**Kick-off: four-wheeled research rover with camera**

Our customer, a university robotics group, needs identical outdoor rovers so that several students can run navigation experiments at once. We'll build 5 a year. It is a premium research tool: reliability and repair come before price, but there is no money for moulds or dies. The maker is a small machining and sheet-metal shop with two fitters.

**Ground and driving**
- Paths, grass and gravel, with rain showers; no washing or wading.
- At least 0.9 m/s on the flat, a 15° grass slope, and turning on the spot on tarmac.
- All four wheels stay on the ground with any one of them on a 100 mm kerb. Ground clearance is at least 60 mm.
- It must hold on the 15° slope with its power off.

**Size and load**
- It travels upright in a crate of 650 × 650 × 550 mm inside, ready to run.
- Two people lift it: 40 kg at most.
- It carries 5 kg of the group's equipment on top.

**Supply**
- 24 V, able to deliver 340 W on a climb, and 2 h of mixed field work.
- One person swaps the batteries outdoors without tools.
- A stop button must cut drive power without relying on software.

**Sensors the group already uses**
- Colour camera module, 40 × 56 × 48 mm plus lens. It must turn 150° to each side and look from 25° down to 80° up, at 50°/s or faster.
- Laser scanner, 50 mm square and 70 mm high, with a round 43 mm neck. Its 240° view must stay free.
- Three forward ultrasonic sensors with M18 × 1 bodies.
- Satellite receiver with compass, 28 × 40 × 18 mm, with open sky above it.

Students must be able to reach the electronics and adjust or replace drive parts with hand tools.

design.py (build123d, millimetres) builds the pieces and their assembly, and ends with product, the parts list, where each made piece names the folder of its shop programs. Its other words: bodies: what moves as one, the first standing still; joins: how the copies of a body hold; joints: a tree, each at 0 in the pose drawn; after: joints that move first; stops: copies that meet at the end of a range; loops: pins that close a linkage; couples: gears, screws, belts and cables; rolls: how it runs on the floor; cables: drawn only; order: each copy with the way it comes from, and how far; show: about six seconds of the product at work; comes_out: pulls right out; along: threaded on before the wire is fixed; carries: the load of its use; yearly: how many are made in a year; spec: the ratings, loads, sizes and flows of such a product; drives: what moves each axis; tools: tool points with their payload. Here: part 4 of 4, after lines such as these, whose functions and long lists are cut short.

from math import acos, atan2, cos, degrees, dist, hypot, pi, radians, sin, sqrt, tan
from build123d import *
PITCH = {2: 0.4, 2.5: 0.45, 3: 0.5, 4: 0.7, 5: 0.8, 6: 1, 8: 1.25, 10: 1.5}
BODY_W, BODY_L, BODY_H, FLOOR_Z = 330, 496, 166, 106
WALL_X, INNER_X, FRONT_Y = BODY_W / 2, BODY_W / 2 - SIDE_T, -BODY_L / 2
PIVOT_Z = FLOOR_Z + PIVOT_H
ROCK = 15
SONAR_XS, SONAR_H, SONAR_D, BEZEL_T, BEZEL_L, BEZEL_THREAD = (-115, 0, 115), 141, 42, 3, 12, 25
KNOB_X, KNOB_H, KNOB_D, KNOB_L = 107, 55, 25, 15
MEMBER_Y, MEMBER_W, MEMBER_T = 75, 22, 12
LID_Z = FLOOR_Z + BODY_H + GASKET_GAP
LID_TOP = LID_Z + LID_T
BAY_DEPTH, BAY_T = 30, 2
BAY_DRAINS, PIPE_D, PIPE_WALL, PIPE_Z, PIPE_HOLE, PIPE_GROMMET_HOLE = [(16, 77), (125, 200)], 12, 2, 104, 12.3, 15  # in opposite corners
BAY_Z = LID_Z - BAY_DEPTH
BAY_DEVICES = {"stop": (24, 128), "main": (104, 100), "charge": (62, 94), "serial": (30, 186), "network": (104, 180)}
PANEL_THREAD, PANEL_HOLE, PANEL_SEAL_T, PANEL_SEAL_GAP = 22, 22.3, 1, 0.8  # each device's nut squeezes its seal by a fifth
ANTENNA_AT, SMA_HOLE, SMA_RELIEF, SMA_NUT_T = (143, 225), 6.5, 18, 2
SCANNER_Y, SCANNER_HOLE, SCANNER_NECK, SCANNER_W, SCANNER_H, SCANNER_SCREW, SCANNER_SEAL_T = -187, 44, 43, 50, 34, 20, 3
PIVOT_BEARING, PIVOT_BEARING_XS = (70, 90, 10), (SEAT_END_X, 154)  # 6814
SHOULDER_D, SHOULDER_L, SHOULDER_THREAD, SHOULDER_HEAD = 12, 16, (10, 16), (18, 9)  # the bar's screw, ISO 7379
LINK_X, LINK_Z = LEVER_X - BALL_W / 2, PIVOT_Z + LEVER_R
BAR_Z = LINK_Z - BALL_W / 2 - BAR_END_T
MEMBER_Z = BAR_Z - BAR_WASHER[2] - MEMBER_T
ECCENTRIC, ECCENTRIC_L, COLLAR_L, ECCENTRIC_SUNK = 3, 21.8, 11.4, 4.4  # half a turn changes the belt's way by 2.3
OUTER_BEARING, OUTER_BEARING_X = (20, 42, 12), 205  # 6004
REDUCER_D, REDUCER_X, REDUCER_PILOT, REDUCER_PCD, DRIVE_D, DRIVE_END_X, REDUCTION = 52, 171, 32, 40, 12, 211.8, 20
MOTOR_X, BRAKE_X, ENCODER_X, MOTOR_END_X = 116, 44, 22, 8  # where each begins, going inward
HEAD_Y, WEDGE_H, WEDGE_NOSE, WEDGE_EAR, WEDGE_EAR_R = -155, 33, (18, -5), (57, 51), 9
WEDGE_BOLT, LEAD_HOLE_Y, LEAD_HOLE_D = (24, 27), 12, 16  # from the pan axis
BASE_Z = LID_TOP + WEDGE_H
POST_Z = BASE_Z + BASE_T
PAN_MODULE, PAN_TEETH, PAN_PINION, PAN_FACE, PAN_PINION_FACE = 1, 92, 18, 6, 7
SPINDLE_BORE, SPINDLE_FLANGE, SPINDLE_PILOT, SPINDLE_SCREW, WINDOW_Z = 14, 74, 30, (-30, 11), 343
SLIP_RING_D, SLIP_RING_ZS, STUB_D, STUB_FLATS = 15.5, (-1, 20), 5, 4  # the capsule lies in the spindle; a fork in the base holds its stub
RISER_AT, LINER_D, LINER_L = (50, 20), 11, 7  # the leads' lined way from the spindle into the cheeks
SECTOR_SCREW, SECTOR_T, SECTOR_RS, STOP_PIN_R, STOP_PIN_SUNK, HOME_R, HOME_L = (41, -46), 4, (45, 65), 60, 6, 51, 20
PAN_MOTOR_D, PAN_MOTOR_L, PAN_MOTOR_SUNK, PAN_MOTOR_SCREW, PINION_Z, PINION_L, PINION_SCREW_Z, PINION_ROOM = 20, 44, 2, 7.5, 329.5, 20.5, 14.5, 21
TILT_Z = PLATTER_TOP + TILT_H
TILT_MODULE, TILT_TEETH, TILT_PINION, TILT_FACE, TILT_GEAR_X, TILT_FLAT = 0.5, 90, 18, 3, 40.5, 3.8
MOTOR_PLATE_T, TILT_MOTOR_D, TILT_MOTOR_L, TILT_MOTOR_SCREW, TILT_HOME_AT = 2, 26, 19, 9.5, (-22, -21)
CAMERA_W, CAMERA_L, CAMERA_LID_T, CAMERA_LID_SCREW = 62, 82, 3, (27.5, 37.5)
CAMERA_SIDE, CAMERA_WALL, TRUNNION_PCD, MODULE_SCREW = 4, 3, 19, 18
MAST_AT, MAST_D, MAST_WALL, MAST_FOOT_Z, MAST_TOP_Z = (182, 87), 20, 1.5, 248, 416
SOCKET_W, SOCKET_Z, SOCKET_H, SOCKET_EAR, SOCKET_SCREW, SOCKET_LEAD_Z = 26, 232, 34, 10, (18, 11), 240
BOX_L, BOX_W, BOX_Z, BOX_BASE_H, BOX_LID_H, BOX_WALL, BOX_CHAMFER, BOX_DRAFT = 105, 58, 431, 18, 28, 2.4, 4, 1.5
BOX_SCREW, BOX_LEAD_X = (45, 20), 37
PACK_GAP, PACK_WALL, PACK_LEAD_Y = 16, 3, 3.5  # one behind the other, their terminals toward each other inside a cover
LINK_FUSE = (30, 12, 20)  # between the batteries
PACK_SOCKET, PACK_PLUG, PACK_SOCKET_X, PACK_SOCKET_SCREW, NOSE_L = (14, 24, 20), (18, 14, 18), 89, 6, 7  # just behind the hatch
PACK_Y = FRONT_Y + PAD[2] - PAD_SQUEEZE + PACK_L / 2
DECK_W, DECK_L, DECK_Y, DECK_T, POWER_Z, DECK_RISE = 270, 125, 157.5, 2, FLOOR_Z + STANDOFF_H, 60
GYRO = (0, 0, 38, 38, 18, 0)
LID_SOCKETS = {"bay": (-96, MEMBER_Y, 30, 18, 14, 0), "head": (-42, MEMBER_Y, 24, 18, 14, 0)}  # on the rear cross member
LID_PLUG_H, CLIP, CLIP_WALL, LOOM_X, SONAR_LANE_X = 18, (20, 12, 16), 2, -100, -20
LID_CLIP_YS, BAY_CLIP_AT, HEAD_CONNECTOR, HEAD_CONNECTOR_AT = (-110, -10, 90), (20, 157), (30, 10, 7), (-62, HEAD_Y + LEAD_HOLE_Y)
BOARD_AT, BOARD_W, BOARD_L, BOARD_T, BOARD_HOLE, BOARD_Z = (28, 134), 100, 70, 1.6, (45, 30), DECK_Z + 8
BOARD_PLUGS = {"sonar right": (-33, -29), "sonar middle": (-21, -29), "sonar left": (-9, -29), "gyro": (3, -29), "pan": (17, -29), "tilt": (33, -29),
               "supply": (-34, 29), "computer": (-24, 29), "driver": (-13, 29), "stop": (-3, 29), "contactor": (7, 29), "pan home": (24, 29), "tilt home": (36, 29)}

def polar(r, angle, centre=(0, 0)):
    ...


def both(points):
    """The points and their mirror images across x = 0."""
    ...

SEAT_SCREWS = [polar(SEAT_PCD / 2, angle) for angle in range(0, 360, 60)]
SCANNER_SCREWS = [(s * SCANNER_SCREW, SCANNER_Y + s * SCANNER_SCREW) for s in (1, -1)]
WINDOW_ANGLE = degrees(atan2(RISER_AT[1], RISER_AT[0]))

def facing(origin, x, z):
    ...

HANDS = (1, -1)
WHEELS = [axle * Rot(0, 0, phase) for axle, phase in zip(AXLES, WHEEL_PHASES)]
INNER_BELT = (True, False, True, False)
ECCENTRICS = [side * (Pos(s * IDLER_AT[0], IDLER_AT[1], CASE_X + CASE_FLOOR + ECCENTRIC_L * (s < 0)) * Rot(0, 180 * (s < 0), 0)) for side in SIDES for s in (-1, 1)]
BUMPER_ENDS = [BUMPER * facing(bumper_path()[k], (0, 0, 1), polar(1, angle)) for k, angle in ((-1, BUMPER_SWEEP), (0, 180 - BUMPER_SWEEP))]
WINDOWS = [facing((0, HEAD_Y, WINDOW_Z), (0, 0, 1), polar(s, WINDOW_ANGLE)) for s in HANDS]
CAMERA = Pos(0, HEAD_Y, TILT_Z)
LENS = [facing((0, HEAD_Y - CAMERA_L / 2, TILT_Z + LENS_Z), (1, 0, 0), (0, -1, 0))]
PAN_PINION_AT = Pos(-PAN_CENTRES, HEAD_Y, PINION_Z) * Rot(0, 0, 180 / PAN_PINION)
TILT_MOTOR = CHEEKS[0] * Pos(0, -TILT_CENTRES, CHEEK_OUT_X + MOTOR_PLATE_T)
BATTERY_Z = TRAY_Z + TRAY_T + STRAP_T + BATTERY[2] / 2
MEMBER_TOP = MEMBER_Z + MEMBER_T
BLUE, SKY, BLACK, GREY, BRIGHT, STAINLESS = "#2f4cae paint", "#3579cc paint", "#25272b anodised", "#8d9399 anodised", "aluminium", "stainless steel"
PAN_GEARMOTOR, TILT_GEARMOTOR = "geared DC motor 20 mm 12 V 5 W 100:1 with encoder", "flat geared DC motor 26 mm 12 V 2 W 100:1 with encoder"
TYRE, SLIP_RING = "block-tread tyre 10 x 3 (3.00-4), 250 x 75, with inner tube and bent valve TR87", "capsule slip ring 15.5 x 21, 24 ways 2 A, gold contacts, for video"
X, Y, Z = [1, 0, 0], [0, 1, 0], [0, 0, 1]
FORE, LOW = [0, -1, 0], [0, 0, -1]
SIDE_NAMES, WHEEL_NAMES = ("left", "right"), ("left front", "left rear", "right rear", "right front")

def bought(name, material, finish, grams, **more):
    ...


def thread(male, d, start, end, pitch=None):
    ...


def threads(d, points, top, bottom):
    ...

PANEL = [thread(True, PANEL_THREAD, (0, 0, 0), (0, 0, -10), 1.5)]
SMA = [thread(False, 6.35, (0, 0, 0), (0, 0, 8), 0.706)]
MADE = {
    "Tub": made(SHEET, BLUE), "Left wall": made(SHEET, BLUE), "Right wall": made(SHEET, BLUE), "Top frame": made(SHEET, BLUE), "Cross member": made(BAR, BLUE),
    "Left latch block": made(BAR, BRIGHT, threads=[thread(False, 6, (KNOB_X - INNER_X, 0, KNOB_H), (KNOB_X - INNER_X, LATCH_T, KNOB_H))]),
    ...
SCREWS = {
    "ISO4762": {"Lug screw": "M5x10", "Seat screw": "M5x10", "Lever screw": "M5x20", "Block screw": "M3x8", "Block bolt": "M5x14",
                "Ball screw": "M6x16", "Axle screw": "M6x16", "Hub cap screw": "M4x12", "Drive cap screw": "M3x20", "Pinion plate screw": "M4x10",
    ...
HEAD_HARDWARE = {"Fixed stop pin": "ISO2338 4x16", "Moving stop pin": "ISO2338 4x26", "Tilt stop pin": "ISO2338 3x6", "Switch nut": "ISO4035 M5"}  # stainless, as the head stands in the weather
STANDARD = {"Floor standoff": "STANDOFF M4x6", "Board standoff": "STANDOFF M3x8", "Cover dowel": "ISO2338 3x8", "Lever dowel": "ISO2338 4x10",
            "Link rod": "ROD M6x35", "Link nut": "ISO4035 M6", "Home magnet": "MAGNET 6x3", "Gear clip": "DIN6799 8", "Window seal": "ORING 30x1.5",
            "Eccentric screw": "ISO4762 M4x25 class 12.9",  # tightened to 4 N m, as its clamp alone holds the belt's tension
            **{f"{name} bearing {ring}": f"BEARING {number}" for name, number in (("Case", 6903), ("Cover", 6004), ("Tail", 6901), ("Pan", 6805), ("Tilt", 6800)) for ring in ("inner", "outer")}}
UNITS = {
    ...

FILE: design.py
    "Shaft washer": bought("large washer 4.3 x 15 x 1.2", "steel", "zinc steel", 1.5), "Axle washer": bought("large washer 6.4 x 26 x 2", "steel", "zinc steel", 8),
    "Buffer": bought("polyurethane buffer 16 x 6, 90 Shore A, with stud M6 x 18", "rubber PU", "black rubber", 7, threads=[thread(True, 6, (0, 0, 0), (0, 0, 18))]),
    "Stop buffer": bought("polyurethane buffer 20 x 10, 90 Shore A, 800 N, with stud M6 x 10", "rubber PU", "black rubber", 8, threads=[thread(True, 6, (0, 0, 0), (0, 0, 10))]),
    "Bar bush": bought("wrapped bush ISO 3547 12 x 14 x 15, steel lined with bronze and PTFE", "steel", "zinc steel", 4.5),
    "Bar washer": bought("hardened shim washer DIN 988 10 x 16 x 1.5", "spring steel", "steel", 1.4),
    "Bar screw": bought("shoulder screw ISO 7379 12 x 16 M10", "steel", "blackened steel", 39, threads=[thread(True, SHOULDER_THREAD[0], (0, 0, 0), (0, 0, -SHOULDER_THREAD[1]))]),
    "Rod end": bought("rod end SI 6, M6 female", "steel", "zinc steel", 19, threads=[thread(False, 6, (30, 0, 0), (17, 0, 0))]),
    "Rod end ball": bought("rod end SI 6, M6 female", "steel", "steel", 5),
    "Tyre": bought(TYRE, "rubber NR", "#34373b rubber", 640), "Inner tube": bought(TYRE, "rubber NR", "black rubber", 110),
    "Battery": bought("sealed lead-acid battery 12 V 9 Ah", "ABS", "#3a3d42 plastic", 2500),
    "Battery fuse": bought("in-line blade fuse holder 32 V with 40 A fuse and adhesive pad", "PA6", "black plastic", 10),
    "Battery strap": bought("hook-and-loop strap 25 mm", "fabric", "blue fabric", 12),
    "Battery socket": bought("keyed power socket, 2 poles 50 A", "PA6", "yellow plastic", 9, threads=threads(3, [(0, s * PACK_SOCKET_SCREW) for s in HANDS], 0, 3.3)),
    "Battery plug": bought("keyed power plug with shrouded contacts, 2 poles 50 A", "PA6", "yellow plastic", 8),
    "Bay socket": bought("keyed mixed-pole socket, 2 x 40 A and 15 x 5 A", "PBT-GF30", "black plastic", 14), "Bay plug": bought("keyed mixed-pole plug, 2 x 40 A and 15 x 5 A", "PBT-GF30", "grey plastic", 16),
    "Head socket": bought("keyed socket, 32 poles 2 A", "PBT-GF30", "black plastic", 8), "Head plug": bought("keyed plug, 32 poles 2 A", "PBT-GF30", "grey plastic", 10),
    "Head connector": bought("keyed in-line plug and socket, 24 poles 2 A, with adhesive pad", "PBT-GF30", "black plastic", 4),
    "Slip ring": bought(SLIP_RING, "PC", "black plastic", 9), "Slip ring stub": bought(SLIP_RING, "PC", "black plastic", 1),
    "Deck spacer": bought("hexagon spacer M4 x 60, male and female", "aluminium", BRIGHT, 7, threads=[thread(True, 4, (0, 0, 0), (0, 0, -8)), *threads(4, [(0, 0)], DECK_RISE, DECK_RISE - 10)]),
    "Motor driver": bought("dual brushless motor driver 24 V 2 x 20 A with adjustable current limit, hard-wired enable and encoder inputs", "aluminium", "black paint", 260),
    "Contactor": bought("DC contactor 24 V 40 A with two auxiliary make contacts 2 A, coil 12 V 2 W", "PBT-GF30", "black plastic", 80),
    "Brake chopper": bought("shunt regulator 31 V with 2.4 ohm brake resistor, 400 W peak", "aluminium", "black paint", 45),
    "Main converter": bought("DC-DC converter 24 V to 12 V 5 A with input diode", "aluminium", BRIGHT, 60), "Logic converter": bought("DC-DC converter 24 V to 5 V 5 A with input diode", "aluminium", BRIGHT, 60),
    "Computer": bought("fanless computer 12 V 12 W with video input", "aluminium", "#5b6068 paint", 300), "Router": bought("wireless router module 5 V 3 W", "ABS", "white plastic", 50),
    "Fuse block": bought("blade fuse block 32 V with one 30 A, three 5 A and one 2 A fuse and a return bar", "PA6", "black plastic", 70),
    "Stop button": bought("latching emergency stop button 22 mm 24 V 3 A, IP67", "PA6", "#d01c38 plastic", 40, threads=PANEL),
    "Main switch": bought("battery main switch 22 mm 32 V 40 A, IP67", "PA6", "black plastic", 40, threads=PANEL),
    "Charge socket": bought("sealed panel socket 22 mm, 2 poles 5 A, IP67 with its cap", "PA6", "#d8c020 plastic", 18, threads=PANEL),
    "Service socket": bought("sealed panel socket 22 mm, 8 poles, IP67 with its keyed plug", "PA6", "black plastic", 20, threads=PANEL),
    "Panel nut": bought("lock nut M22 x 1.5", "PA6", "black plastic", 2, threads=[thread(False, PANEL_THREAD, (0, 0, 0), (0, 0, 4), 1.5)]),
    "Antenna socket": bought("SMA bulkhead socket", "brass", "brass", 4, threads=[thread(True, 6.35, (0, 0, 0), (0, 0, 11), 0.706)]),
    "Antenna nut": bought("SMA panel nut 1/4-36", "brass", "brass", 0.5, threads=[thread(False, 6.35, (0, 0, 0), (0, 0, SMA_NUT_T), 0.706)]),
    "Long antenna": bought("whip antenna 2.4 GHz 5 dBi, SMA", "TPE", "black plastic", 25, threads=SMA), "Short antenna": bought("swivel antenna 2.4 GHz 3 dBi, SMA", "TPE", "black plastic", 15, threads=SMA),
    "Gyroscope": bought("rate gyroscope module 5 V 40 mA, I2C", "aluminium", "#c86a1e paint", 40),
    "Scanner": bought("laser scanner 240 degrees 5 V 2.5 W, USB", "PC", "#24151a plastic", 160, threads=threads(3, [(x, y - SCANNER_Y) for x, y in SCANNER_SCREWS], 0, 6)),
    "Spindle circlip": bought("circlip DIN 471 25 x 1.2", "spring steel", "blackened steel", 2, flexible=True),
    "Home switch": bought("Hall switch M5 x 20, 5 V", "brass", "nickel", 3, threads=[thread(True, 5, (0, 0, 0), (0, 0, HOME_L))]),
    "Pan motor": bought(PAN_GEARMOTOR, "steel", "zinc steel", 46, threads=threads(2.5, [(0, s * PAN_MOTOR_SCREW) for s in HANDS], 0, 5)), "Pan motor shaft": bought(PAN_GEARMOTOR, "steel", "steel", 3),
    "Tilt motor": bought(TILT_GEARMOTOR, "steel", "black plastic", 28, threads=threads(2, both([(TILT_MOTOR_SCREW, 0)]), 0, 4)), "Tilt motor shaft": bought(TILT_GEARMOTOR, "steel", "steel", 0.6),
    "Camera module": bought("colour zoom camera module 12 V 2 W", "ABS", "#17181b plastic", 95, threads=threads(3, [(0, s * MODULE_SCREW) for s in HANDS], CAMERA_WALL - CAMERA_W / 2, CAMERA_WALL - CAMERA_W / 2 + 7)),
    "Window": bought("polished glass window 34 x 2", "glass", "clear", 4.5),
    "Receiver": bought("satellite receiver with patch antenna and compass 5 V 80 mA", "FR4", "green plastic", 30),
    "Tape": bought("cloth tape 50 mm", "fabric", "#e41c50 plastic", 6, flexible=True),
}


def one(*names):
    return [f"{name}-1" for name in names]


def batch(k, **counts):
    """The k-th batch of each piece, so many copies to a batch; _ stands for a space."""
    return [f"{name.replace('_', ' ')}-{k * n + i + 1}" for name, n in counts.items() for i in range(n)]


def put(copies, way, travel):
    return {"put": copies, "from": way, "travel": travel}


def carry(copies, *moves):
    return {"put": copies, "path": [list(move) for move in moves]}


def start(*copies):
    return {"put": list(copies)}


def group(name, *steps):
    return {"group": name, "steps": list(steps)}


def hinge(name, on, moves, at, axis, **more):
    return {"name": name, "type": "hinge", "on": on, "moves": moves, "at": list(at), "axis": axis, **more}


def outward(k):
    return [HANDS[k], 0, 0]


def inward(k):
    return [-HANDS[k], 0, 0]


def rings(name, k):
    return [f"{name} inner-{k}", f"{name} outer-{k}"]


def side_bodies(k):
    side = SIDE_NAMES[k]
    return {f"{side} rocker": batch(k, Pivot=1, Pivot_bearing_inner=2, Pivot_spacer=1, Lever=1, Lever_dowel=1, Lever_cap=1, Lever_screw=2, Reducer=1, Motor_stator=1, Motor_brake=1, Motor_encoder=1,
                                    Reducer_screw=4, Rocker_case=1, Case_screw=4, Bearing_housing=2, Housing_screw=8, Port_plug=2,
                                    Case_bearing_outer=2, Belt=2, Eccentric=2, Roller_inner=2, Eccentric_screw=2, Cover_dowel=2, Rocker_cover=1, Cover_screw=10, Cover_bearing_outer=2,
                                    Axle_seal=2, Tail_bearing_outer=1, Drive_cap=1, Drive_cap_screw=4) + batch(2 * k, Rod_end_ball=1, Ball_screw=1),
            f"{side} drive shaft": batch(k, Reducer_shaft=1, Drive_key=1, Small_pulley=2, Pulley_spacer=1, Tail_bearing_inner=1, Shaft_washer=1, Shaft_screw=1),
            f"{side} rotor": batch(k, Motor_rotor=1),
            f"{side} link": batch(k, Rod_end=2, Link_rod=1, Link_nut=2)}


def wheel_bodies(k):
    return {f"{WHEEL_NAMES[k]} wheel": batch(k, Axle=1, Axle_key=2, Large_pulley=1, Case_bearing_inner=1, Cover_bearing_inner=1, Seal_sleeve=1, Hub=1, Inner_rim=1, Outer_rim=1, Tyre=1,
                                            Inner_tube=1, Rim_bolt=4, Axle_washer=1, Axle_screw=1, Hub_cap=1, Hub_cap_screw=4),
            f"{WHEEL_NAMES[k]} roller": batch(k, Roller_outer=1)}


def side_joints(k):
    side, s = SIDE_NAMES[k], HANDS[k]
    rocker = f"{side} rocker"
    return [hinge(rocker, "frame", rocker, (s * PIVOT_BEARING_XS[1], 0, PIVOT_Z), X, range=[-ROCK, ROCK], holds_by="load"),
            hinge(f"{side} drive shaft", rocker, f"{side} drive shaft", (s * REDUCER_X, 0, PIVOT_Z), X),
            hinge(f"{side} rotor", rocker, f"{side} rotor", (s * MOTOR_X, 0, PIVOT_Z), X),
            {"name": f"{side} link", "type": "ball", "on": rocker, "moves": f"{side} link", "at": [s * LINK_X, 0, LINK_Z], "axis": Y, "range": {"tilt": [-18, 18], "lean": [-18, 18], "turn": [-3, 3]}},
            *(joint for w in (2 * k, 2 * k + 1) for joint in (
                hinge(f"{WHEEL_NAMES[w]} wheel", rocker, f"{WHEEL_NAMES[w]} wheel", (WHEELS[w] * Pos(0, 0, OUTER_BEARING_X)).position, X),
                hinge(f"{WHEEL_NAMES[w]} roller", rocker, f"{WHEEL_NAMES[w]} roller", (ECCENTRICS[w] * Pos(0, 0, COLLAR_L)).position, X)))]


def side_couples(k):
    side = SIDE_NAMES[k]
    front, rear = (1, 2) if k == 0 else (4, 3)
    shaft = f"{side} drive shaft"
    return [{"follows": shaft, "drive": f"{side} front wheel", "between": [f"Small pulley-{front}", f"Large pulley-{front}"], "belt": f"Belt-{front}"},
            {"follows": f"{side} rear wheel", "drive": shaft, "between": [f"Large pulley-{rear}", f"Small pulley-{rear}"], "belt": f"Belt-{rear}"},
            {"follows": f"{side} rotor", "drive": shaft, "ratio": REDUCTION, "between": batch(k, Motor_rotor=1, Reducer_shaft=1), "unit": True},
            *({"follows": f"{WHEEL_NAMES[n - 1]} roller", "drive": shaft, "between": [f"Roller outer-{n}", f"Small pulley-{n}"], "belt": f"Belt-{n}", "crossed": True} for n in (front, rear))]


def side_joins(k):
    seat, case, cover, shaft, pivot, lever = batch(k, Pivot_seat=1, Rocker_case=1, Rocker_cover=1, Reducer_shaft=1, Pivot=1, Lever=1)
    joins = [[f"Pivot seal-{k + 1}", seat, "press"], [f"Drive key-{k + 1}", shaft, "press"], [f"Lead liner-{k + 1}", "Spindle-1", "press"], [f"Lead liner-{k + 3}", "Platter-1", "press"],
             [f"Drain plug-{k + 1}", f"{SIDE_NAMES[k].capitalize()} wall-1", "press"], [f"Tube plug-{k + 1}", "Bumper-1", "press"],
             [f"Tilt bearing outer-{k + 1}", f"Cheek plate-{k + 1}", "press"], [f"Pan bearing outer-{k + 1}", "Pan post-1", "press"],
             [f"Lever dowel-{k + 1}", lever, "press"], [lever, pivot, "clamp"], [f"Lever cap-{k + 1}", pivot, "clamp"],
             [f"Pipe grommet-{k + 1}", "Tub-1", "press"], [f"Drain pipe-{k + 1}", f"Pipe grommet-{k + 1}", "press"], [f"Pipe seal-{k + 1}", "Bay-1", "glue"]]
    for n in (2 * k + 1, 2 * k + 2):
        joins += [[f"Pivot bearing outer-{n}", seat, "press"], [f"Axle seal-{n}", f"Bearing housing-{n}", "press"], [f"Port plug-{n}", cover, "press"], [f"Cover dowel-{n}", case, "press"],
                  [f"Roller inner-{n}", f"Eccentric-{n}", "press"], [f"Inner tube-{n}", f"Inner rim-{n}", "press"],
                  *([copy, f"Axle-{n}", "press"] for copy in batch(n - 1, Case_bearing_inner=1, Cover_bearing_inner=1, Large_pulley=1, Axle_key=2))]
    return joins


def seat_steps(k):
    """The seat's screws go in from above, clear of the cross members."""
    return [carry([screw for screw, (x, _) in zip(batch(k, Seat_screw=6), SEAT_SCREWS) if s * x > 0], (-HANDS[k] * 50, 0, 0), (0, -HANDS[k] * s * 20, 0), (0, 0, 170)) for s in (1, -1)]


def side_steps(k):
    side, out, back, n = SIDE_NAMES[k], outward(k), inward(k), k + 1
    pair = (2 * k + 1, 2 * k + 2)
    return [
        group(f"{side} seat", start(f"Pivot seat-{n}"), put(rings("Pivot bearing", pair[0]), back, 20), put([f"Pivot spacer-{n}"], out, 40),
              put(rings("Pivot bearing", pair[1]), out, 25), put([f"Pivot seal-{n}"], out, 15)),
        put([f"@{side} seat"], out, 60), *seat_steps(k),
        *(group(f"axle {w}", start(f"Axle-{w}"), put([f"Axle key-{2 * w - 1}"], list(WHEELS[w - 1].x_axis.direction), 15), put([f"Large pulley-{w}"], back, 45),
                put(rings("Case bearing", w), back, 15), put(rings("Cover bearing", w), out, 65)) for w in pair),
        *(group(f"tensioner {w}", start(f"Eccentric-{w}"), put(rings("Roller", w), back if INNER_BELT[w - 1] else out, 20)) for w in pair),
        group(f"{side} cover", start(f"Rocker cover-{n}"), put(batch(k, Bearing_housing=2), out, 15), put(batch(k, Housing_screw=8), back, 15), put(batch(k, Axle_seal=2), out, 15)),
        group(f"{side} unit", start(f"Pivot-{n}"), put(batch(k, Reducer=1, Reducer_shaft=1, Motor_stator=1, Motor_rotor=1, Motor_brake=1, Motor_encoder=1), back, 90),
              put(batch(k, Reducer_screw=4), out, 25), put([f"Rocker case-{n}"], out, 50), put(batch(k, Case_screw=4), back, 20),
              put([f"Drive key-{n}"], [0, HANDS[k], 0], 8),
              *(put([f"Small pulley-{w}"], out, 40) for w in pair), *(put([f"@axle {w}"], out, 40) for w in pair),
              *({"put": [f"Belt-{w}"], "in_place": "wound"} for w in pair),  # the endless belts go in slack, with their pulleys
              *(put([f"@tensioner {w}"], out, 30) for w in pair), put(batch(k, Eccentric_screw=2), out, 40),
              put(batch(k, Cover_dowel=2), out, 15), put([f"@{side} cover"], out, 65), put(batch(k, Cover_screw=10), out, 15),
              put(batch(k, Port_plug=2), out, 10),  # only once the cover is on are the belts tensioned and the eccentrics clamped, through its ports
              put([f"Pulley spacer-{n}"], out, 20), put(rings("Tail bearing", n), out, 20), put([f"Shaft washer-{n}"], out, 15), put([f"Shaft screw-{n}"], out, 20),
              put([f"Drive cap-{n}"], out, 25), put(batch(k, Drive_cap_screw=4), out, 25), put(batch(k, Seal_sleeve=2), out, 50),
              *(put([f"Axle key-{2 * w}"], list(WHEELS[w - 1].x_axis.direction), 15) for w in pair)),
        put([f"@{side} unit"], out, 190), group(f"{side} lever", start(f"Lever-{n}"), put([f"Lever dowel-{n}"], LOW, 15)), put([f"@{side} lever"], Z, 120),
        carry([f"Lever cap-{n}"], (0, 0, -29), (-HANDS[k] * 60, 0, 0), (0, -350, 0)), put(batch(k, Lever_screw=2), Z, 30), put(batch(k, Stop_buffer=2), LOW, 11),
        group(f"{side} stop", start(f"Stop block-{n}"), put(batch(k, Cross_nut=2), out, 50), put(batch(k, Buffer=2), LOW, 25)),
        put([f"@{side} stop"], out, 70), put(batch(k, Block_screw=4), out, 15), carry(batch(k, Block_bolt=2), (-HANDS[k] * 45, 0, 0), (0, 0, 40))]


def link_steps(k):
    lever_end, bar_end = (batch(2 * k + i, Rod_end=1, Rod_end_ball=1) for i in (0, 1))
    return [group(f"{SIDE_NAMES[k]} link", start(f"Link rod-{k + 1}"), put([f"Link nut-{2 * k + 1}"], Y, 20), put([f"Link nut-{2 * k + 2}"], FORE, 20), put(lever_end, Y, 20), put(bar_end, FORE, 20)),
            put([f"@{SIDE_NAMES[k]} link"], Z, 60), put([f"Ball screw-{2 * k + 1}"], inward(k), 20), put([f"Ball screw-{2 * k + 2}"], Z, 20)]


def wheel_steps(k):
    out, back, n = outward(k // 2), inward(k // 2), k + 1
    return [group(f"wheel {n}", start(f"Tyre-{n}", f"Inner tube-{n}"), put([f"Outer rim-{n}"], out, 40), put([f"Inner rim-{n}"], back, 60), put([f"Hub-{n}"], back, 70), put(batch(k, Rim_bolt=4), out, 35)),
            put([f"@wheel {n}"], out, 70), put([f"Axle washer-{n}"], out, 30), put([f"Axle screw-{n}"], out, 45), put([f"Hub cap-{n}"], out, 25), put(batch(k, Hub_cap_screw=4), out, 25)]


BODY_STEPS = [
    group("shell", start("Left wall-1"), put(one("Front member", "Cross member"), inward(0), 20), put(one("Tub"), inward(0), 340), put(one("Top frame"), Z, 20), put(one("Right wall"), inward(0), 20)),
    start("@shell"), put(batch(0, Floor_standoff=8), LOW, 15), put(batch(0, Pipe_grommet=2), Z, 15), carry(batch(0, Cable_clip=2), (0, 0, -2), (0, -30, 0), (0, 0, 100)),
    *(carry(one(name), (-s * 30, 30, 0), (0, 0, 180)) for s, name in zip(HANDS, ("Left latch block", "Right latch block"))),
    *(put(batch(k, Latch_screw=2, Drain_plug=1), outward(k), 15) for k in (0, 1)),
    carry(one("Mast grommet"), (-40, 0, 0), (0, 0, 50)), put(batch(0, Sonar_bezel=3), FORE, 20), put(batch(0, Bezel_nut=3), Y, 15), put(batch(0, Sonar=3), FORE, 35), put(batch(0, Sonar_nut=3), Y, 15),
    group("bumper", start("Bumper-1"), put(batch(0, Bumper_lug=2), Y, 40), *(put([f"Tube plug-{k + 1}"], list(end.z_axis.direction), 20) for k, end in enumerate(BUMPER_ENDS))),
    put(["@bumper"], FORE, 30), *(carry([f"Lug screw-{2 * k + 1}", f"Lug screw-{2 * k + 2}"], (0, 50, 0), (-s * 30, 0, 0), (0, 0, 100)) for k, s in enumerate(HANDS))]
INSIDE_STEPS = [
    group("bar", start("Differential bar-1"), put(one("Bar bush"), Z, 15)), put(one("Bar washer"), Z, 70), put(["@bar"], Z, 70), put(one("Bar screw"), Z, 25), *link_steps(0), *link_steps(1),
    group("tray", start("Battery tray-1"), put(one("Battery socket"), Z, 15), put(batch(0, Battery_socket_screw=2), LOW, 10)),
    carry(["@tray"], (0, 0, 2.5), (0, -230, 0)), put(batch(0, Tray_screw=4), Z, 15),
    group("power", start("Power tray-1"), put(one("Motor driver", "Contactor", "Main converter", "Logic converter", "Brake chopper"), Z, 20), put(batch(0, Power_unit_screw=12), Z, 15)),
    put(["@power"], Z, 170), put(batch(0, Deck_spacer=4), Z, 20),
    group("deck", start("Computer deck-1"), put(batch(0, Board_standoff=4), LOW, 15), put(one("Computer", "Router", "Fuse block", "Controller board"), Z, 20), put(batch(0, Deck_unit_screw=8, Board_screw=4), Z, 15)),
    put(["@deck"], Z, 110), put(batch(0, Deck_screw=4), Z, 15), put(batch(0, Drain_pipe=2), Z, 170),
    put(one("Bay socket", "Head socket"), Z, 20), put(batch(0, Lid_socket_screw=4), Z, 15)]
PACK_STEPS = [
    group("pack", start("Battery-1"), put(one("Battery fuse"), Y, 15), put(one("Terminal cover"), Y, 20), put(["Battery-2"], Y, 20), {"put": batch(0, Battery_strap=2), "in_place": "wound"}),
    put(["@pack"], FORE, 230), put(one("Battery plug"), FORE, 45),
    group("hatch", start("Hatch-1"), put(one("Hatch pad"), Y, 20)), put(["@hatch"], FORE, 70), put(batch(0, Knob=2), FORE, 25)]
HEAD_STEPS = [
    *(group(f"{SIDE_NAMES[k]} cheek", start(f"Cheek plate-{k + 1}"), put(rings("Tilt bearing", k + 1), inward(k), 15)) for k in (0, 1)),
    group("tilt drive", start("Motor plate-1"), put(one("Tilt motor", "Tilt motor shaft"), X, 15), put(batch(0, Tilt_motor_screw=2), inward(0), 10), put(one("Tilt pinion"), inward(0), 10)),
    group("gear", start("Tilt gear-1"), put(one("Tilt stop pin"), X, 10)),
    group("bezel", start("Lens bezel-1"), put(one("Window"), Y, 10), put(one("Window seal"), Y, 10)),
    group("camera", start("Camera box-1"), put(one("Camera module"), Z, 65), put(batch(0, Module_screw=2), LOW, 15), put(one("Camera lid"), Z, 10), put(batch(0, Camera_lid_screw=4), Z, 15),
          put(["@bezel"], FORE, 10), put(batch(0, Bezel_screw=3), FORE, 15), put(["Home magnet-2"], outward(1), 10),
          *(step for k in (0, 1) for step in (put([f"Trunnion-{k + 1}"], outward(k), 10), put(batch(k, Trunnion_screw=3), outward(k), 12), put([f"@{SIDE_NAMES[k]} cheek"], outward(k), 20))),
          put(["Home switch-2", "Lead sleeve-1"], outward(1), 25), put(one("Switch nut"), outward(1), 12), put(["@gear"], X, 12), carry(one("Gear clip"), (0, -12, 0), (10, 0, 0)),
          put(["@tilt drive"], X, 15), put(batch(0, Motor_plate_screw=4), X, 12)),
    group("sector", start("Stop sector-1"), put(one("Home switch"), LOW, 15)),
    group("spindle", start("Spindle-1"), *(put([f"Lead liner-{k + 1}"], list(window.z_axis.direction), 35) for k, window in enumerate(WINDOWS))),
    group("post", start("Pan post-1"), put(rings("Pan bearing", 1), LOW, 20), put(one("Pan spacer"), Z, 20), put(rings("Pan bearing", 2), Z, 15), put(one("Pan gear"), Z, 15)),
    group("base", start("Head base-1"), put(one("Fixed stop pin", "Home magnet"), Z, 15)),
    group("pinion", start("Pinion plate-1"), put(rings("Pinion bearing", 1), Z, 10), put(one("Pan pinion"), LOW, 20)),
    group("head", start("Platter-1"), put(one("Pan motor", "Pan motor shaft"), Z, 30), put(batch(0, Pan_motor_screw=2), LOW, 45), put(["@pinion"], LOW, 40),
          carry(one("Pinion set screw"), PAN_PINION_AT.x_axis.direction * 12, (0, 0, -40)), put(batch(0, Pinion_plate_screw=2), LOW, 30), put(["@spindle"], LOW, 45), put(batch(0, Spindle_screw=2), Z, 15),
          put(batch(1, Lead_liner=2), Z, 10), put(one("Moving stop pin"), LOW, 35), put(["@sector"], LOW, 30), put(batch(0, Sector_screw=2), Z, 25), put(["@camera"], Z, 60), put(batch(0, Cheek_foot_screw=4), LOW, 50),
          *(step for k in (0, 1) for step in (put([f"Cheek cover-{k + 1}"], outward(k), 35), put(batch(k, Cheek_cover_screw=4), outward(k), 35))),
          put(["@post"], LOW, 30), put(one("Spindle circlip"), LOW, 10), put(one("Slip ring", "Slip ring stub"), LOW, 30), put(["@base"], LOW, 25), put(batch(0, Post_screw=4), LOW, 30))]
LID_STEPS = [
    group("lid weldment", start("Lid-1"), put(one("Bay"), LOW, 20)),
    group("scanner", start("Scanner bracket-1"), put(one("Scanner"), Z, 45), put(batch(0, Scanner_screw=2), LOW, 12), put(one("Scanner seal"), Z, 45)),
    group("lid", start("@lid weldment"), put(batch(0, Payload_nut=4), LOW, 15), put(batch(0, Panel_seal=5), Z, 35), put(one("Stop button", "Main switch", "Charge socket") + batch(0, Service_socket=2), Z, 65), put(batch(0, Panel_nut=5), LOW, 30),
          put(batch(0, Pipe_seal=2, Head_connector=1) + batch(0, Cable_clip=6)[2:], LOW, 10),
          put(batch(0, Antenna_socket=2), LOW, 20), put(batch(0, Antenna_nut=2), Z, 15), put(one("Long antenna", "Short antenna"), Z, 15),
          put(one("Gyro disc"), LOW, 15), put(batch(0, Ring_screw=6) + one("Index screw"), Z, 15),
          put(one("Gyroscope"), LOW, 15), put(batch(0, Gyro_screw=2), LOW, 15), put(["@scanner"], LOW, 45), put(one("Head grommet"), LOW, 10), put(one("Wedge"), Z, 40), put(["@head"], Z, 20),
          put(batch(0, Wedge_bolt=2), LOW, 55), put(batch(0, Ear_screw=2), Z, 20)),
    put(one("Lid gasket"), Z, 15), put(batch(0, Lid_spacer=16), Z, 10), put(one("Bay plug", "Head plug"), Z, 50), put(["@lid"], Z, 70), put(batch(0, Lid_screw=16), Z, 18)]
MAST_STEPS = [
    put(one("Mast socket"), X, 30), put(batch(0, Socket_screw=4), X, 15),
    group("mast", start("Mast head-1"), put(one("Mast tube"), LOW, 25), put(one("Mast plug"), FORE, 10), put(one("Box base"), Z, 10), put(batch(0, Mast_head_screw=2), Z, 30), put(one("Receiver"), Z, 25), put(one("Box lid"), Z, 15),
          put(batch(0, Box_screw=4), LOW, 30), {"put": one("Tape"), "in_place": "wound"}),
    put(["@mast"], Z, 40), put(one("Mast screw", "Mast set screw"), Y, 10)]


# ---- Cables
def lead(d, finish, *way):
    """A cable through those corners, each rounded to 3.5 diameters; a name among them is the body that carries what follows."""
    body, points = "frame", []
    for item in way:
        if isinstance(item, str):
            body = item
        else:
            points.append((body, Vector(item)))
    through = [(*points[0], points[1][1] - points[0][1])]
    for (_, a), (body, b), (_, c) in zip(points, points[1:], points[2:]):
        come, go = (b - a).normalized(), (c - b).normalized()
        half = radians(come.get_angle(go)) / 2
        run = max(3.5 * d * tan(half), d)
        if half < 0.01:
            through.append((body, b, go))
        else:
            through += [(body, b - come * run, come), (body, b + (go - come).normalized() * run * tan(half / 2), come + go), (body, b + go * run, go)]
    through.append((*points[-1], points[-1][1] - points[-2][1]))
    return {"d": d, "finish": finish, "through": [[body, list(at), list(ahead.normalized())] for body, at, ahead in through]}


def coil(d, finish, socket, frame, radii, turns, rise):
    """A service lead that stays plugged in, coiled up."""
    x, y = BAY_DEVICES[socket]
    through = [["frame", [x, y, BAY_Z + BAY_T + PANEL_SEAL_GAP + 12], Z]]
    for k in range(8 * turns):
        a, b = (r * (1 - 0.06 * (1 - cos(k * pi / 8))) for r in radii)
        at, ahead = (a * cos(k * pi / 4), b * sin(k * pi / 4), rise * k / 8), (-a * sin(k * pi / 4), b * cos(k * pi / 4), rise / (2 * pi))
        through.append(["frame", list((frame * Pos(at)).position), list(((frame * Pos(ahead)).position - frame.position).normalized())])
    return {"d": d, "finish": finish, "through": through}


def plug(name, z=BOARD_Z + BOARD_T + 6):
    return (BOARD_AT[0] + BOARD_PLUGS[name][0], BOARD_AT[1] + BOARD_PLUGS[name][1], z)


def head(x, y, z):
    return (x, HEAD_Y + y, z)


def pack(x, y, z):
    return (x, PACK_Y + y, BATTERY_Z + z)


def beside(way, left, up):
    """A lead's way within the loom that runs through those corners."""
    normals = [Vector(a[1] - b[1], b[0] - a[0]).normalized() for a, b in zip(way, way[1:])]
    return [Vector(at) + (m + n) * left / (1 + m.dot(n)) + Vector(0, 0, up) for at, m, n in zip(way, normals[:1] + normals, normals + normals[-1:])]


def from_socket(name, dx, z):
    """The back of a socket on the rear cross member."""
    x, y, _, width, *_ = LID_SOCKETS[name]
    return (x + dx, y + width / 2, z)


def to_board(name, dx, lane):
    """From the head's socket over the deck, and down into the board's plug."""
    start = from_socket("head", dx, MEMBER_TOP + 5)
    return [start, (start[0], lane, 212), (plug(name)[0], lane, 212), plug(name)]


def from_sonar(name, dx):
    """Through the clips under both cross members, so under the differential, and between them over the encoders."""
    x, low = SONAR_LANE_X + dx, MEMBER_Z - CLIP[2] / 2
    return [(x, -110, low), (x, -50, low), (x, -25, 208), (x, 25, 208), (x, 50, low), (x, 92 - dx / 2, low), plug(name, LANE_Z), plug(name)]


def to_slip_ring(hand, z, aside):
    """In through a window of the spindle; z and aside place the lead in it."""
    return [head(*polar(aside * share, WINDOW_ANGLE + 90, polar(hand * r, WINDOW_ANGLE)), height) for r, share, height in ((22, 1, z), (4.5, 1, z), (-1, 0.5, POST_Z + SLIP_RING_ZS[1]))]


def tilt_coil():
    """The camera's lead swings out from the tilt axis and makes two turns about it, which wind and unwind as the camera tilts."""
    return [head(-57, 0, TILT_Z), head(-59.5, -16, TILT_Z - 7), head(-59.5, -16, TILT_Z + 10), *(head(k - 59.5, *polar(11.5, 60 - 60 * k, (0, TILT_Z))) for k in range(9))]


def motor_leads(s, rocker, brake_x, brake_y):
    sag = lambda x, r: [(s * x, 45, 124), rocker, (s * x, 0, 124), (s * x, 0, PIVOT_Z - r)]
    return [lead(6, BLACK_LEAD, (s * 40, 125, 135), (s * 40, 70, 135), *sag(54, 26)), lead(4, GREY_LEAD, (s * 27, 125, 135), (s * 27, 65, 135), *sag(15, 20)),
            lead(3, GREY_LEAD, (brake_x, 122, 128), (brake_x, brake_y, 128), (s * 33, brake_y, 128), *sag(33, 22))]

def mast_lead(finish, y):
    x0, y0 = MAST_AT[0], MAST_AT[1] + y
    hole, low = x0 + BOX_LEAD_X, BOX_Z - 9
    return lead(1.5, finish, (x0 + 14, y0, BOX_Z + 10), (hole + y, y0, BOX_Z + 10), (hole + y, y0, low - 3 + y), (hole + y, y0 - 14, low - 3 + y), (hole + 14, y0 - 14, low + y), (hole + 14, y0 + 3, low + y),
                (hole - 8, y0, low), (x0, y0, low), (x0, y0, SOCKET_LEAD_Z), (148, y0, SOCKET_LEAD_Z), (125, 56 + y, SOCKET_LEAD_Z), (-73 + y, 56 + y, SOCKET_LEAD_Z), (-73 + y, 118, SOCKET_LEAD_Z), (-73 + y, 118, 208))


RED_LEAD, BLACK_LEAD, GREY_LEAD = "red plastic", "black rubber", "grey plastic"
LANE_Z, OVER_Z, SONAR_Z, SONAR_BACK, LOOM_Z, DEVICE_Z = 203, 217, FLOOR_Z + SONAR_H, FRONT_Y + 24, LID_Z - CLIP[2] / 2, BAY_Z - 14
# All that ends on the lid, but for the antennas, runs in two looms to the plugs on the rear cross member. The looms are clipped to the lid; their spare length lies
# in loops over the deck, behind all that moves. These loops and those of the antenna leads let the lid rise by 180, and a hand then reaches the plugs.
BAY_LOOM = [from_socket("bay", 0, 240), (-96, 230, 231), (-33, 230, 231), (-33, BAY_CLIP_AT[1], BAY_Z - CLIP[2] / 2), (BAY_CLIP_AT[0] + 7, BAY_CLIP_AT[1], BAY_Z - CLIP[2] / 2)]
HEAD_LOOM = [from_socket("head", 0, 240), (-42, 195, 254), (LOOM_X, 195, LOOM_Z - 5), (LOOM_X, 120, LOOM_Z), (LOOM_X, 40, LOOM_Z), (LOOM_X, LID_CLIP_YS[0] - 7, LOOM_Z)]
# Rails
#   24 V 30 A: two 12 V 9 Ah batteries in series through a 40 A fuse, strapped into one pack with its own plug; then the 30 A fuse and the main switch;
#   4 mm2 wire, isolated from the body. The charge socket has a 5 A fuse ahead of the switch.
#   24 V drive rail, 2 x 13 A peak: through the contactor to the dual driver. The chopper holds it under 31 V when the motors feed it back, and stays off on the charger.
#   24 V brake rail, 0.8 A: 2 A fuse, then the contactor's first auxiliary contact. The motors cannot feed it.
#   12 V 5 A: 5 A fuse and main converter; computer 1 A with camera and scanner; controller board 1.3 A with head motors and contactor coil, behind its own 2 A fuse.
#   5 V 5 A: 5 A fuse and logic converter; router 0.6 A. The board makes its own 5 V, 0.2 A, for sonars, gyroscope, head encoders and home switches.
# Loads
#   Wheel motors: driver channels 1 and 2, 20 A each and limited to 13, by 6 mm leads of 3 x 1 mm2 with the Hall wires; 6.5 A rated.
#   Brakes: the brake rail, 3 mm leads. Encoders: the driver's inputs, 4 mm leads.
#   Pan and tilt motors with their encoders: the board's two bridges, 1.2 A each, plugs "pan" and "tilt"; home switches: plugs "pan home" and "tilt home".
#   These and the camera, 22 wires, pass the slip ring.
#   Sonars and gyroscope: the board's I2C plugs. Scanner: computer, USB. Camera: computer, video and 12 V. Receiver: computer, serial and 5 V.
#   Stop button: plug "stop", in series with the head's bridges and with the contactor's coil on plug "contactor". The contactor cuts the drive rail, drops the brakes,
#   and opens the driver's enable by its second auxiliary contact, all without software. There is no fan.
CABLES = [
    lead(4, RED_LEAD, pack(-54, -PACK_LEAD_Y, 16), pack(-LINK_FUSE[0] / 2, -PACK_LEAD_Y, 16)),  # front battery's plus to the pack's fuse
    lead(4, RED_LEAD, pack(LINK_FUSE[0] / 2, 1, 16), pack(34, PACK_LEAD_Y, 16), pack(34, PACK_LEAD_Y, -16), pack(54, PACK_LEAD_Y, -16)),  # that fuse to the rear battery's minus
    lead(4, RED_LEAD, pack(66, PACK_LEAD_Y, 16), pack(90, PACK_LEAD_Y, 16), (90, -229, BATTERY_Z + 16), (90, -229, 132.5)),  # plus to the pack's plug
    lead(4, BLACK_LEAD, pack(-54, -PACK_LEAD_Y, -16), pack(90, -PACK_LEAD_Y, -16), pack(90, -27, -16), (90, -186, 150), (90, -221, 150), (90, -221, 132.5)),  # minus to the pack's plug
    lead(4, RED_LEAD, (PACK_SOCKET_X, -192, 128), (PACK_SOCKET_X, -182, 128), (108, -160, 128), (108, 45, 128), (146, 85, 128), (146, 135, 128), (146, 135, 192), (125, 135, 192)),  # plus to the main fuse
    lead(4, BLACK_LEAD, (PACK_SOCKET_X, -192, 121), (PACK_SOCKET_X, -182, 121), (108, -160, 121), (108, 90, 121), (0, 90, 121), (0, 125, 121)),  # minus to driver
    lead(4, RED_LEAD, (104, 126, 202), (104, 126, OVER_Z), (-88, 126, OVER_Z), from_socket("bay", 8, 221)),  # main fuse to the switch's socket
    lead(4, RED_LEAD, from_socket("bay", -4, 221), (-100, 146, OVER_Z), (153, 146, OVER_Z), (153, 146, 146), (110, 146, 146)),  # the switch's socket to the contactor
    lead(4, RED_LEAD, (74, 142, 135), (50, 142, 135)),  # contactor to driver
    lead(3, "yellow plastic", (74, 130, 135), (50, 130, 135)),  # second auxiliary contact to the driver's enable
    lead(4, GREY_LEAD, (71, 184, 128), (50, 184, 128)),  # chopper, across the driver's supply
    lead(3, BLACK_LEAD, (30, 205, 132), (30, 232, 132), (103, 232, 132), (103, 232, 190), (103, 182, 190)),  # minus to the return bar
    lead(3, RED_LEAD, (110, 153, 136), (141, 153, 136), (141, 158, 190), (125, 158, 190)),  # the contactor's supply terminal to the small fuses
    lead(3, GREY_LEAD, (125, 172, 190), (141, 172, 190), (141, 172, 146), (100, 172, 146), (100, 158, 146)),  # brake fuse to the first auxiliary contact
    lead(4, GREY_LEAD, from_socket("bay", 2, 221), (-94, 136, OVER_Z), (96, 136, OVER_Z), (96, 136, 202)),  # charge
    lead(4, GREY_LEAD, (112, 182, 196), (112, 226, 196), (112, 226, 163), (-92, 226, 163), (-92, 135, 163), (-92, 135, 134)),  # fuse to main converter
    lead(4, GREY_LEAD, (94, 182, 196), (94, 237, 196), (94, 237, 126), (-92, 237, 126), (-92, 201, 126)),  # fuse to logic converter
    lead(4, GREY_LEAD, (-112, 135, 128), (-146, 135, 128), (-146, 135, 192), (-116, 135, 192)),  # 12 V to the computer
    lead(3, GREY_LEAD, (-92, 117, 128), (-92, 90, 128), (-34, 90, 150), (-34, 90, LANE_Z), (-34, 163, LANE_Z), plug("supply", LANE_Z), plug("supply")),  # 12 V to the board
    lead(3, GREY_LEAD, (-112, 183, 128), (-146, 183, 128), (-146, 211, 190), (-5, 211, 190)),  # 5 V to the router
    lead(5, "blue plastic", (-40, 192, 190), (-5, 192, 190)),  # computer to router
    lead(3, GREY_LEAD, (-40, 174, LANE_Z), plug("computer", LANE_Z), plug("computer")),
    lead(3, GREY_LEAD, plug("driver"), plug("driver", 207), (15, 232, 207), (15, 232, 136), (15, 205, 136)),
    lead(3, "yellow plastic", from_socket("bay", -8, 227), (-104, 163, OVER_Z), plug("stop", OVER_Z), plug("stop")),
    lead(3, GREY_LEAD, plug("contactor"), plug("contactor", 205), (83, 163, 205), (83, 90, 205), (83, 90, 146), (83, 122, 146)),
    lead(4, GREY_LEAD, from_socket("bay", 12, 227), (-84, 118, 227), (-84, 118, 208)),  # serial
    lead(5, "blue plastic", from_socket("bay", -12, 221), (-108, 196, OVER_Z), (28, 196, OVER_Z), (28, 196, 198)),  # network
    lead(4, BLACK_LEAD, from_socket("head", -9, 227), (-54, 118, 227), (-54, 118, 208)),  # scanner
    lead(2.5, BLACK_LEAD, from_socket("head", -4, 227), (-48, 118, 227), (-48, 118, 208)),  # camera
    *(lead(2.5, finish, *to_board(name, dx, lane)) for finish, name, dx, lane in ((GREY_LEAD, "gyro", 10, 104), (GREY_LEAD, "pan", 7, 107), (GREY_LEAD, "tilt", 4, 110))),
    *(lead(2, "white plastic", *to_board(name, dx, lane)) for name, dx, lane in (("pan home", 1, 156), ("tilt home", -2, 159))),
    *(lead(4, RED_LEAD, *beside(BAY_LOOM, left, -2.6), (x, 157 + left, DEVICE_Z), (x, 109.5, DEVICE_Z)) for left, x in ((-5, 101), (0, 107))),  # main switch
    lead(4, GREY_LEAD, *beside(BAY_LOOM, 0, 2.6), (62, 157, 238), (62, 104, DEVICE_Z)),  # charge socket
    lead(3, "yellow plastic", *beside(BAY_LOOM, -5, 2.6), (46, 152, 238), (46, 128, DEVICE_Z), (34, 128, DEVICE_Z)),  # stop button
    lead(4, GREY_LEAD, *beside(BAY_LOOM, 5, 2.6), (56, 162, 238), (56, 191, DEVICE_Z), (39, 191, DEVICE_Z)),  # serial socket
    lead(5, "blue plastic", *beside(BAY_LOOM, 5, -2.6), (66, 162, DEVICE_Z), (95, 176, DEVICE_Z)),  # network socket
    lead(5, GREY_LEAD, *beside(HEAD_LOOM, 4, 0), (LOOM_X + 4, HEAD_CONNECTOR_AT[1], LID_Z - 4), (HEAD_CONNECTOR_AT[0] - HEAD_CONNECTOR[0] / 2, HEAD_CONNECTOR_AT[1], LID_Z - 4)),
    lead(4, BLACK_LEAD, *beside(HEAD_LOOM, -4, 0), (LOOM_X - 4, SCANNER_Y, 258), (-SCANNER_W / 2, SCANNER_Y, 258)),
    lead(3, GREY_LEAD, *beside(HEAD_LOOM[:-1], 0, -3.5), (0, 40, 261), (0, GYRO[3] / 2, 261)),
    *(lead(2, BLACK_LEAD, (s * ANTENNA_AT[0], ANTENNA_AT[1], LID_Z - 10), (s * ANTENNA_AT[0], ANTENNA_AT[1], 245), (s * ANTENNA_AT[0], 242, 220), (s * ANTENNA_AT[0], 242, 145),
           (x, 242, 145), (x, 242, 190), (x, 216, 190)) for s, x in ((1, 50), (-1, 4))),
    *motor_leads(1, "left rocker", 90, 106), *motor_leads(-1, "right rocker", 96, 100),
    *(lead(2.5, GREY_LEAD, (x, SONAR_BACK, SONAR_Z), (x, -200, SONAR_Z), *from_sonar(name, dx)) for x, name, dx in ((SONAR_XS[0], "sonar right", -4), (SONAR_XS[2], "sonar left", 4))),
    lead(2.5, GREY_LEAD, (0, SONAR_BACK, SONAR_Z), (0, -214.5, SONAR_Z), (0, -214.5, 215), *from_sonar("sonar middle", 0)),
    lead(5, GREY_LEAD, head(0, 0, BASE_Z), head(0, 0, BASE_Z - 6), head(0, LEAD_HOLE_Y, LID_TOP + 8), head(0, LEAD_HOLE_Y, 246), head(-54, LEAD_HOLE_Y, 246),
         head(-54, LEAD_HOLE_Y, LID_Z - HEAD_CONNECTOR[2])),  # the slip ring's fixed side to the head's connector
    lead(2.5, GREY_LEAD, "turret", head(-53, -10, 396), head(-50, -21, 396), head(-50, -21, WINDOW_Z), *to_slip_ring(-1, WINDOW_Z, 1)),  # pan motor
    lead(2.5, GREY_LEAD, "turret", head(53, 13, 386), head(53, 24, 386), head(*RISER_AT, 360), head(*RISER_AT, WINDOW_Z), *to_slip_ring(1, WINDOW_Z, 0)),  # tilt motor
    lead(1.8, BLACK_LEAD, "camera", head(-20, 0, TILT_Z), head(-30, 0, TILT_Z), "turret", *tilt_coil(), head(-52, -18, TILT_Z - 10), head(-52, -18, WINDOW_Z), *to_slip_ring(-1, WINDOW_Z, -2)),
    lead(2, "white plastic", "turret", head(-52, 22, 392), head(-59.3, 22, 392), head(-59.3, 22, 409), head(-46.5, 15, 404), head(-46.5, -19, 404), head(-47.5, -19, 345.5),
         *to_slip_ring(-1, 345.5, -0.5)),  # tilt home
    lead(2, "white plastic", "turret", head(0, -HOME_R, 342), head(0, -HOME_R, 350.5), head(-26, -28, 345), *to_slip_ring(-1, 345, 2.5)),  # pan home
    mast_lead("#3a9a78 plastic", 1), mast_lead("white plastic", -1),
    coil(4, "#2b2d33 rubber", "serial", facing((4, 172, 301), (0, *polar(1, 16)), X), (60, 29), 4, -2.6),
    lead(1.5, "white plastic", (-1, 236, 320), (10, 235, 319), (10, 213, 313), (-12, 213, 313), (-12, 232, 318), (0, 238, 322), (0, 256, 333), (0, 271, 350)),  # the coil's cable tie
    coil(5.5, "#b9bdb8 plastic", "network", Pos(84, 138, 272) * Rot(0, 8, 0), (42, 54), 5, 4),
]

product = {
    "name": "Four-wheeled research rover with pan-tilt camera",
    "yearly": 5,
    "pieces": {**{name: {"folder": name.lower().replace(" ", "_"), **piece} for name, piece in MADE.items()},
               **{name: {"bought": f"{standard} {size}", "finish": STAINLESS} for standard, sizes in SCREWS.items() for name, size in sizes.items()},
               **{name: {"bought": standard, "finish": STAINLESS} for name, standard in HEAD_HARDWARE.items()},
               **{name: {"bought": standard} for name, standard in STANDARD.items()}, **UNITS},
    "bodies": {
        "frame": one("Tub"), **side_bodies(0), **side_bodies(1), **wheel_bodies(0), **wheel_bodies(1), **wheel_bodies(2), **wheel_bodies(3),
        "differential bar": one("Differential bar", "Bar bush") + batch(1, Rod_end_ball=1, Ball_screw=1) + batch(3, Rod_end_ball=1, Ball_screw=1),
        "turret": batch(0, Platter=1, Spindle=1, Lead_liner=4, Spindle_circlip=1, Spindle_screw=2, Pan_bearing_inner=2, Pan_spacer=1, Stop_sector=1, Sector_screw=2, Moving_stop_pin=1, Home_switch=2, Switch_nut=1, Pan_motor=1, Pan_motor_screw=2,
                        Slip_ring=1, Pinion_plate=1, Pinion_plate_screw=2, Pinion_bearing_outer=1,
                        Cheek_plate=2, Cheek_foot_screw=4, Cheek_cover=2, Cheek_cover_screw=8, Tilt_bearing_outer=2, Motor_plate=1, Motor_plate_screw=4, Tilt_motor=1, Tilt_motor_screw=2),
        "pan pinion": one("Pan motor shaft", "Pan pinion", "Pinion set screw", "Pinion bearing inner"),
        "camera": batch(0, Camera_box=1, Camera_module=1, Module_screw=2, Camera_lid=1, Camera_lid_screw=4, Lens_bezel=1, Window=1, Window_seal=1, Bezel_screw=3, Trunnion=2, Trunnion_screw=6,
                        Tilt_bearing_inner=2, Tilt_gear=1, Tilt_stop_pin=1, Gear_clip=1, Lead_sleeve=1) + ["Home magnet-2"],
        "tilt pinion": one("Tilt motor shaft", "Tilt pinion"),
        "hatch": one("Hatch", "Hatch pad"), "left knob": ["Knob-1"], "right knob": ["Knob-2"]},
    # The shell, the lid's bay and the bumper are TIG welded; the standoffs and the payload's nuts are self-clinching. Retaining compound holds the pinion's bearing, and takes the play out of the tilt gears' flats.
    "joins": [*([a, b, "weld"] for a in one("Left wall", "Right wall") for b in one("Tub", "Top frame") + one("Front member", "Cross member")), ["Tub-1", "Top frame-1", "weld"], ["Bay-1", "Lid-1", "weld"],
              *([lug, "Bumper-1", "weld"] for lug in batch(0, Bumper_lug=2)), *([copy, "Tub-1", "press"] for copy in batch(0, Floor_standoff=8)),
              *([copy, "Computer deck-1", "press"] for copy in batch(0, Board_standoff=4)), *([copy, "Lid-1", "press"] for copy in batch(0, Payload_nut=4)), *side_joins(0), *side_joins(1),
              ["Lead sleeve-1", "Trunnion-2", "press"], ["Mast grommet-1", "Left wall-1", "press"], ["Bar bush-1", "Differential bar-1", "press"], ["Fixed stop pin-1", "Head base-1", "press"], ["Moving stop pin-1", "Platter-1", "press"],
              ["Tilt stop pin-1", "Tilt gear-1", "press"], ["Head grommet-1", "Lid-1", "press"], ["Mast plug-1", "Mast tube-1", "press"],
              ["Pinion bearing outer-1", "Pinion plate-1", "glue"], ["Pinion bearing inner-1", "Pan pinion-1", "press"],
              *([f"{name} plug-1", f"{name} socket-1", "press"] for name in ("Battery", "Bay", "Head")),
              *([clip, base, "glue"] for clip, base in zip(batch(0, Cable_clip=6), one("Front member", "Cross member") + one("Lid") * 3 + one("Bay"))), ["Head connector-1", "Lid-1", "glue"],
              ["Slip ring-1", "Spindle-1", "glue"], ["Tilt gear-1", "Trunnion-1", "glue"], ["Tilt pinion-1", "Tilt motor shaft-1", "glue"],
              ["Spindle circlip-1", "Spindle-1", "snap"], ["Gear clip-1", "Trunnion-1", "snap"],
              ["Home switch-1", "Stop sector-1", "glue"], ["Home magnet-1", "Head base-1", "glue"], ["Home magnet-2", "Camera box-1", "glue"], ["Hatch pad-1", "Hatch-1", "glue"], ["Mast tube-1", "Mast head-1", "glue"],
              ["Receiver-1", "Box base-1", "glue"], ["Battery fuse-1", "Battery-1", "glue"], ["Tape-1", "Box lid-1", "glue"],
              ["Battery strap-1", "Battery tray-1", "rests"], ["Battery strap-2", "Battery tray-1", "rests"],
              *([strap, copy, "tie"] for strap in batch(0, Battery_strap=2) for copy in batch(0, Battery=2, Terminal_cover=1))],  # the straps close by hook and loop
    "joints": [*side_joints(0), *side_joints(1),
               hinge("differential", "frame", "differential bar", (0, -MEMBER_Y, BAR_Z), Z, range=[-6.7, 6.7], holds_by="load"),
               hinge("pan", "frame", "turret", (0, HEAD_Y, POST_Z), Z, range=[-170, 170]),
               hinge("pan pinion", "turret", "pan pinion", PAN_PINION_AT.position, Z),
               hinge("tilt", "turret", "camera", CAMERA.position, X, range=[-90, 30]),
               hinge("tilt pinion", "turret", "tilt pinion", TILT_MOTOR.position, X),
               *({"name": f"{side} knob", "type": "screw", "on": "frame", "moves": f"{side} knob", "at": [s * KNOB_X, FRONT_Y, FLOOR_Z + KNOB_H], "axis": FORE, "pitch": PITCH[6],
                  "range": [0, 6120], "comes_out": True} for s, side in zip(HANDS, SIDE_NAMES)),
               {"name": "hatch", "type": "slide", "on": "frame", "moves": "hatch", "at": [0, FRONT_Y, FLOOR_Z + KNOB_H], "axis": FORE, "range": [0, 60], "comes_out": True,
                "after": {"left knob": 6120, "right knob": 6120}}],
    "loops": [{"between": [f"{side} link", "differential bar"], "type": "ball", "at": [s * LINK_X, -MEMBER_Y, LINK_Z], "axis": Z} for s, side in zip(HANDS, SIDE_NAMES)],
    "stops": [{"joint": f"{side} rocker", "at": s * HANDS[k] * ROCK, "between": [f"Lever cap-{k + 1}", buffer]} for k, side in enumerate(SIDE_NAMES) for s, buffer in zip(HANDS, batch(k, Stop_buffer=2))],
    "couples": [*side_couples(0), *side_couples(1),
                {"follows": "pan pinion", "drive": "pan", "ratio": PAN_TEETH / PAN_PINION, "between": one("Pan pinion", "Pan gear")},
                {"follows": "tilt pinion", "drive": "tilt", "ratio": -TILT_TEETH / TILT_PINION, "between": one("Tilt pinion", "Tilt gear")}],
    "rolls": {"along": FORE, "wheels": [[f"{name} wheel", f"Tyre-{k + 1}"] for k, name in enumerate(WHEEL_NAMES)]},
    # A side gives 0.45 N m x 20 x 0.85 x 2 x 0.97 at 3200 / 40 rpm. The driver's limit of 13 A caps it at 30 N m, and the brake slips at 29.
    # Either wheel may take all of it: on the large pulley's pitch radius of 41.4 that is 360 N in its belt at rated torque, and 725 N at the cap.
    # Pan: 0.25 N m x 5.1 x 0.9. Tilt: 0.12 N m x 5 x 0.9.
    "drives": [*({"joint": f"{side} front wheel", "by": batch(k, Motor_stator=1, Motor_rotor=1), "rated": 14.8, "peak": 30, "speed": 480, "brake": True} for k, side in enumerate(SIDE_NAMES)),
               {"joint": "pan", "by": one("Pan motor", "Pan motor shaft"), "rated": 1.1, "peak": 1.8, "speed": 60},
               {"joint": "tilt", "by": one("Tilt motor", "Tilt motor shaft"), "rated": 0.5, "peak": 0.8, "speed": 60}],
    "tools": [{"on": "Camera box-1", "at": list(LENS[0].position), "payload_kg": 0}],
    "carries": [{"on": one("Lid"), "newtons": 50}],
    "cables": CABLES,
    "order": [*BODY_STEPS, *side_steps(0), *side_steps(1), *INSIDE_STEPS, *HEAD_STEPS, *LID_STEPS, *MAST_STEPS, *(step for k in range(4) for step in wheel_steps(k)), *PACK_STEPS],
    "show": [{"move": {"roll": 500, "pan": 60}, "seconds": 2}, {"move": {"pan": -110, "tilt": -60}, "seconds": 2}, {"move": {"roll": 0, "pan": 0, "tilt": 15}, "seconds": 2}],
    "spec": {"grams": 30000, "volts": 24, "watts": 340, "run_hours": 2,
             "flows": [{"of": "water", "bar": 0, "in": [x, y, BAY_Z + BAY_T / 2], "out": [x, y, PIPE_Z + 1], "bore": 6} for x, y in BAY_DRAINS]},
}
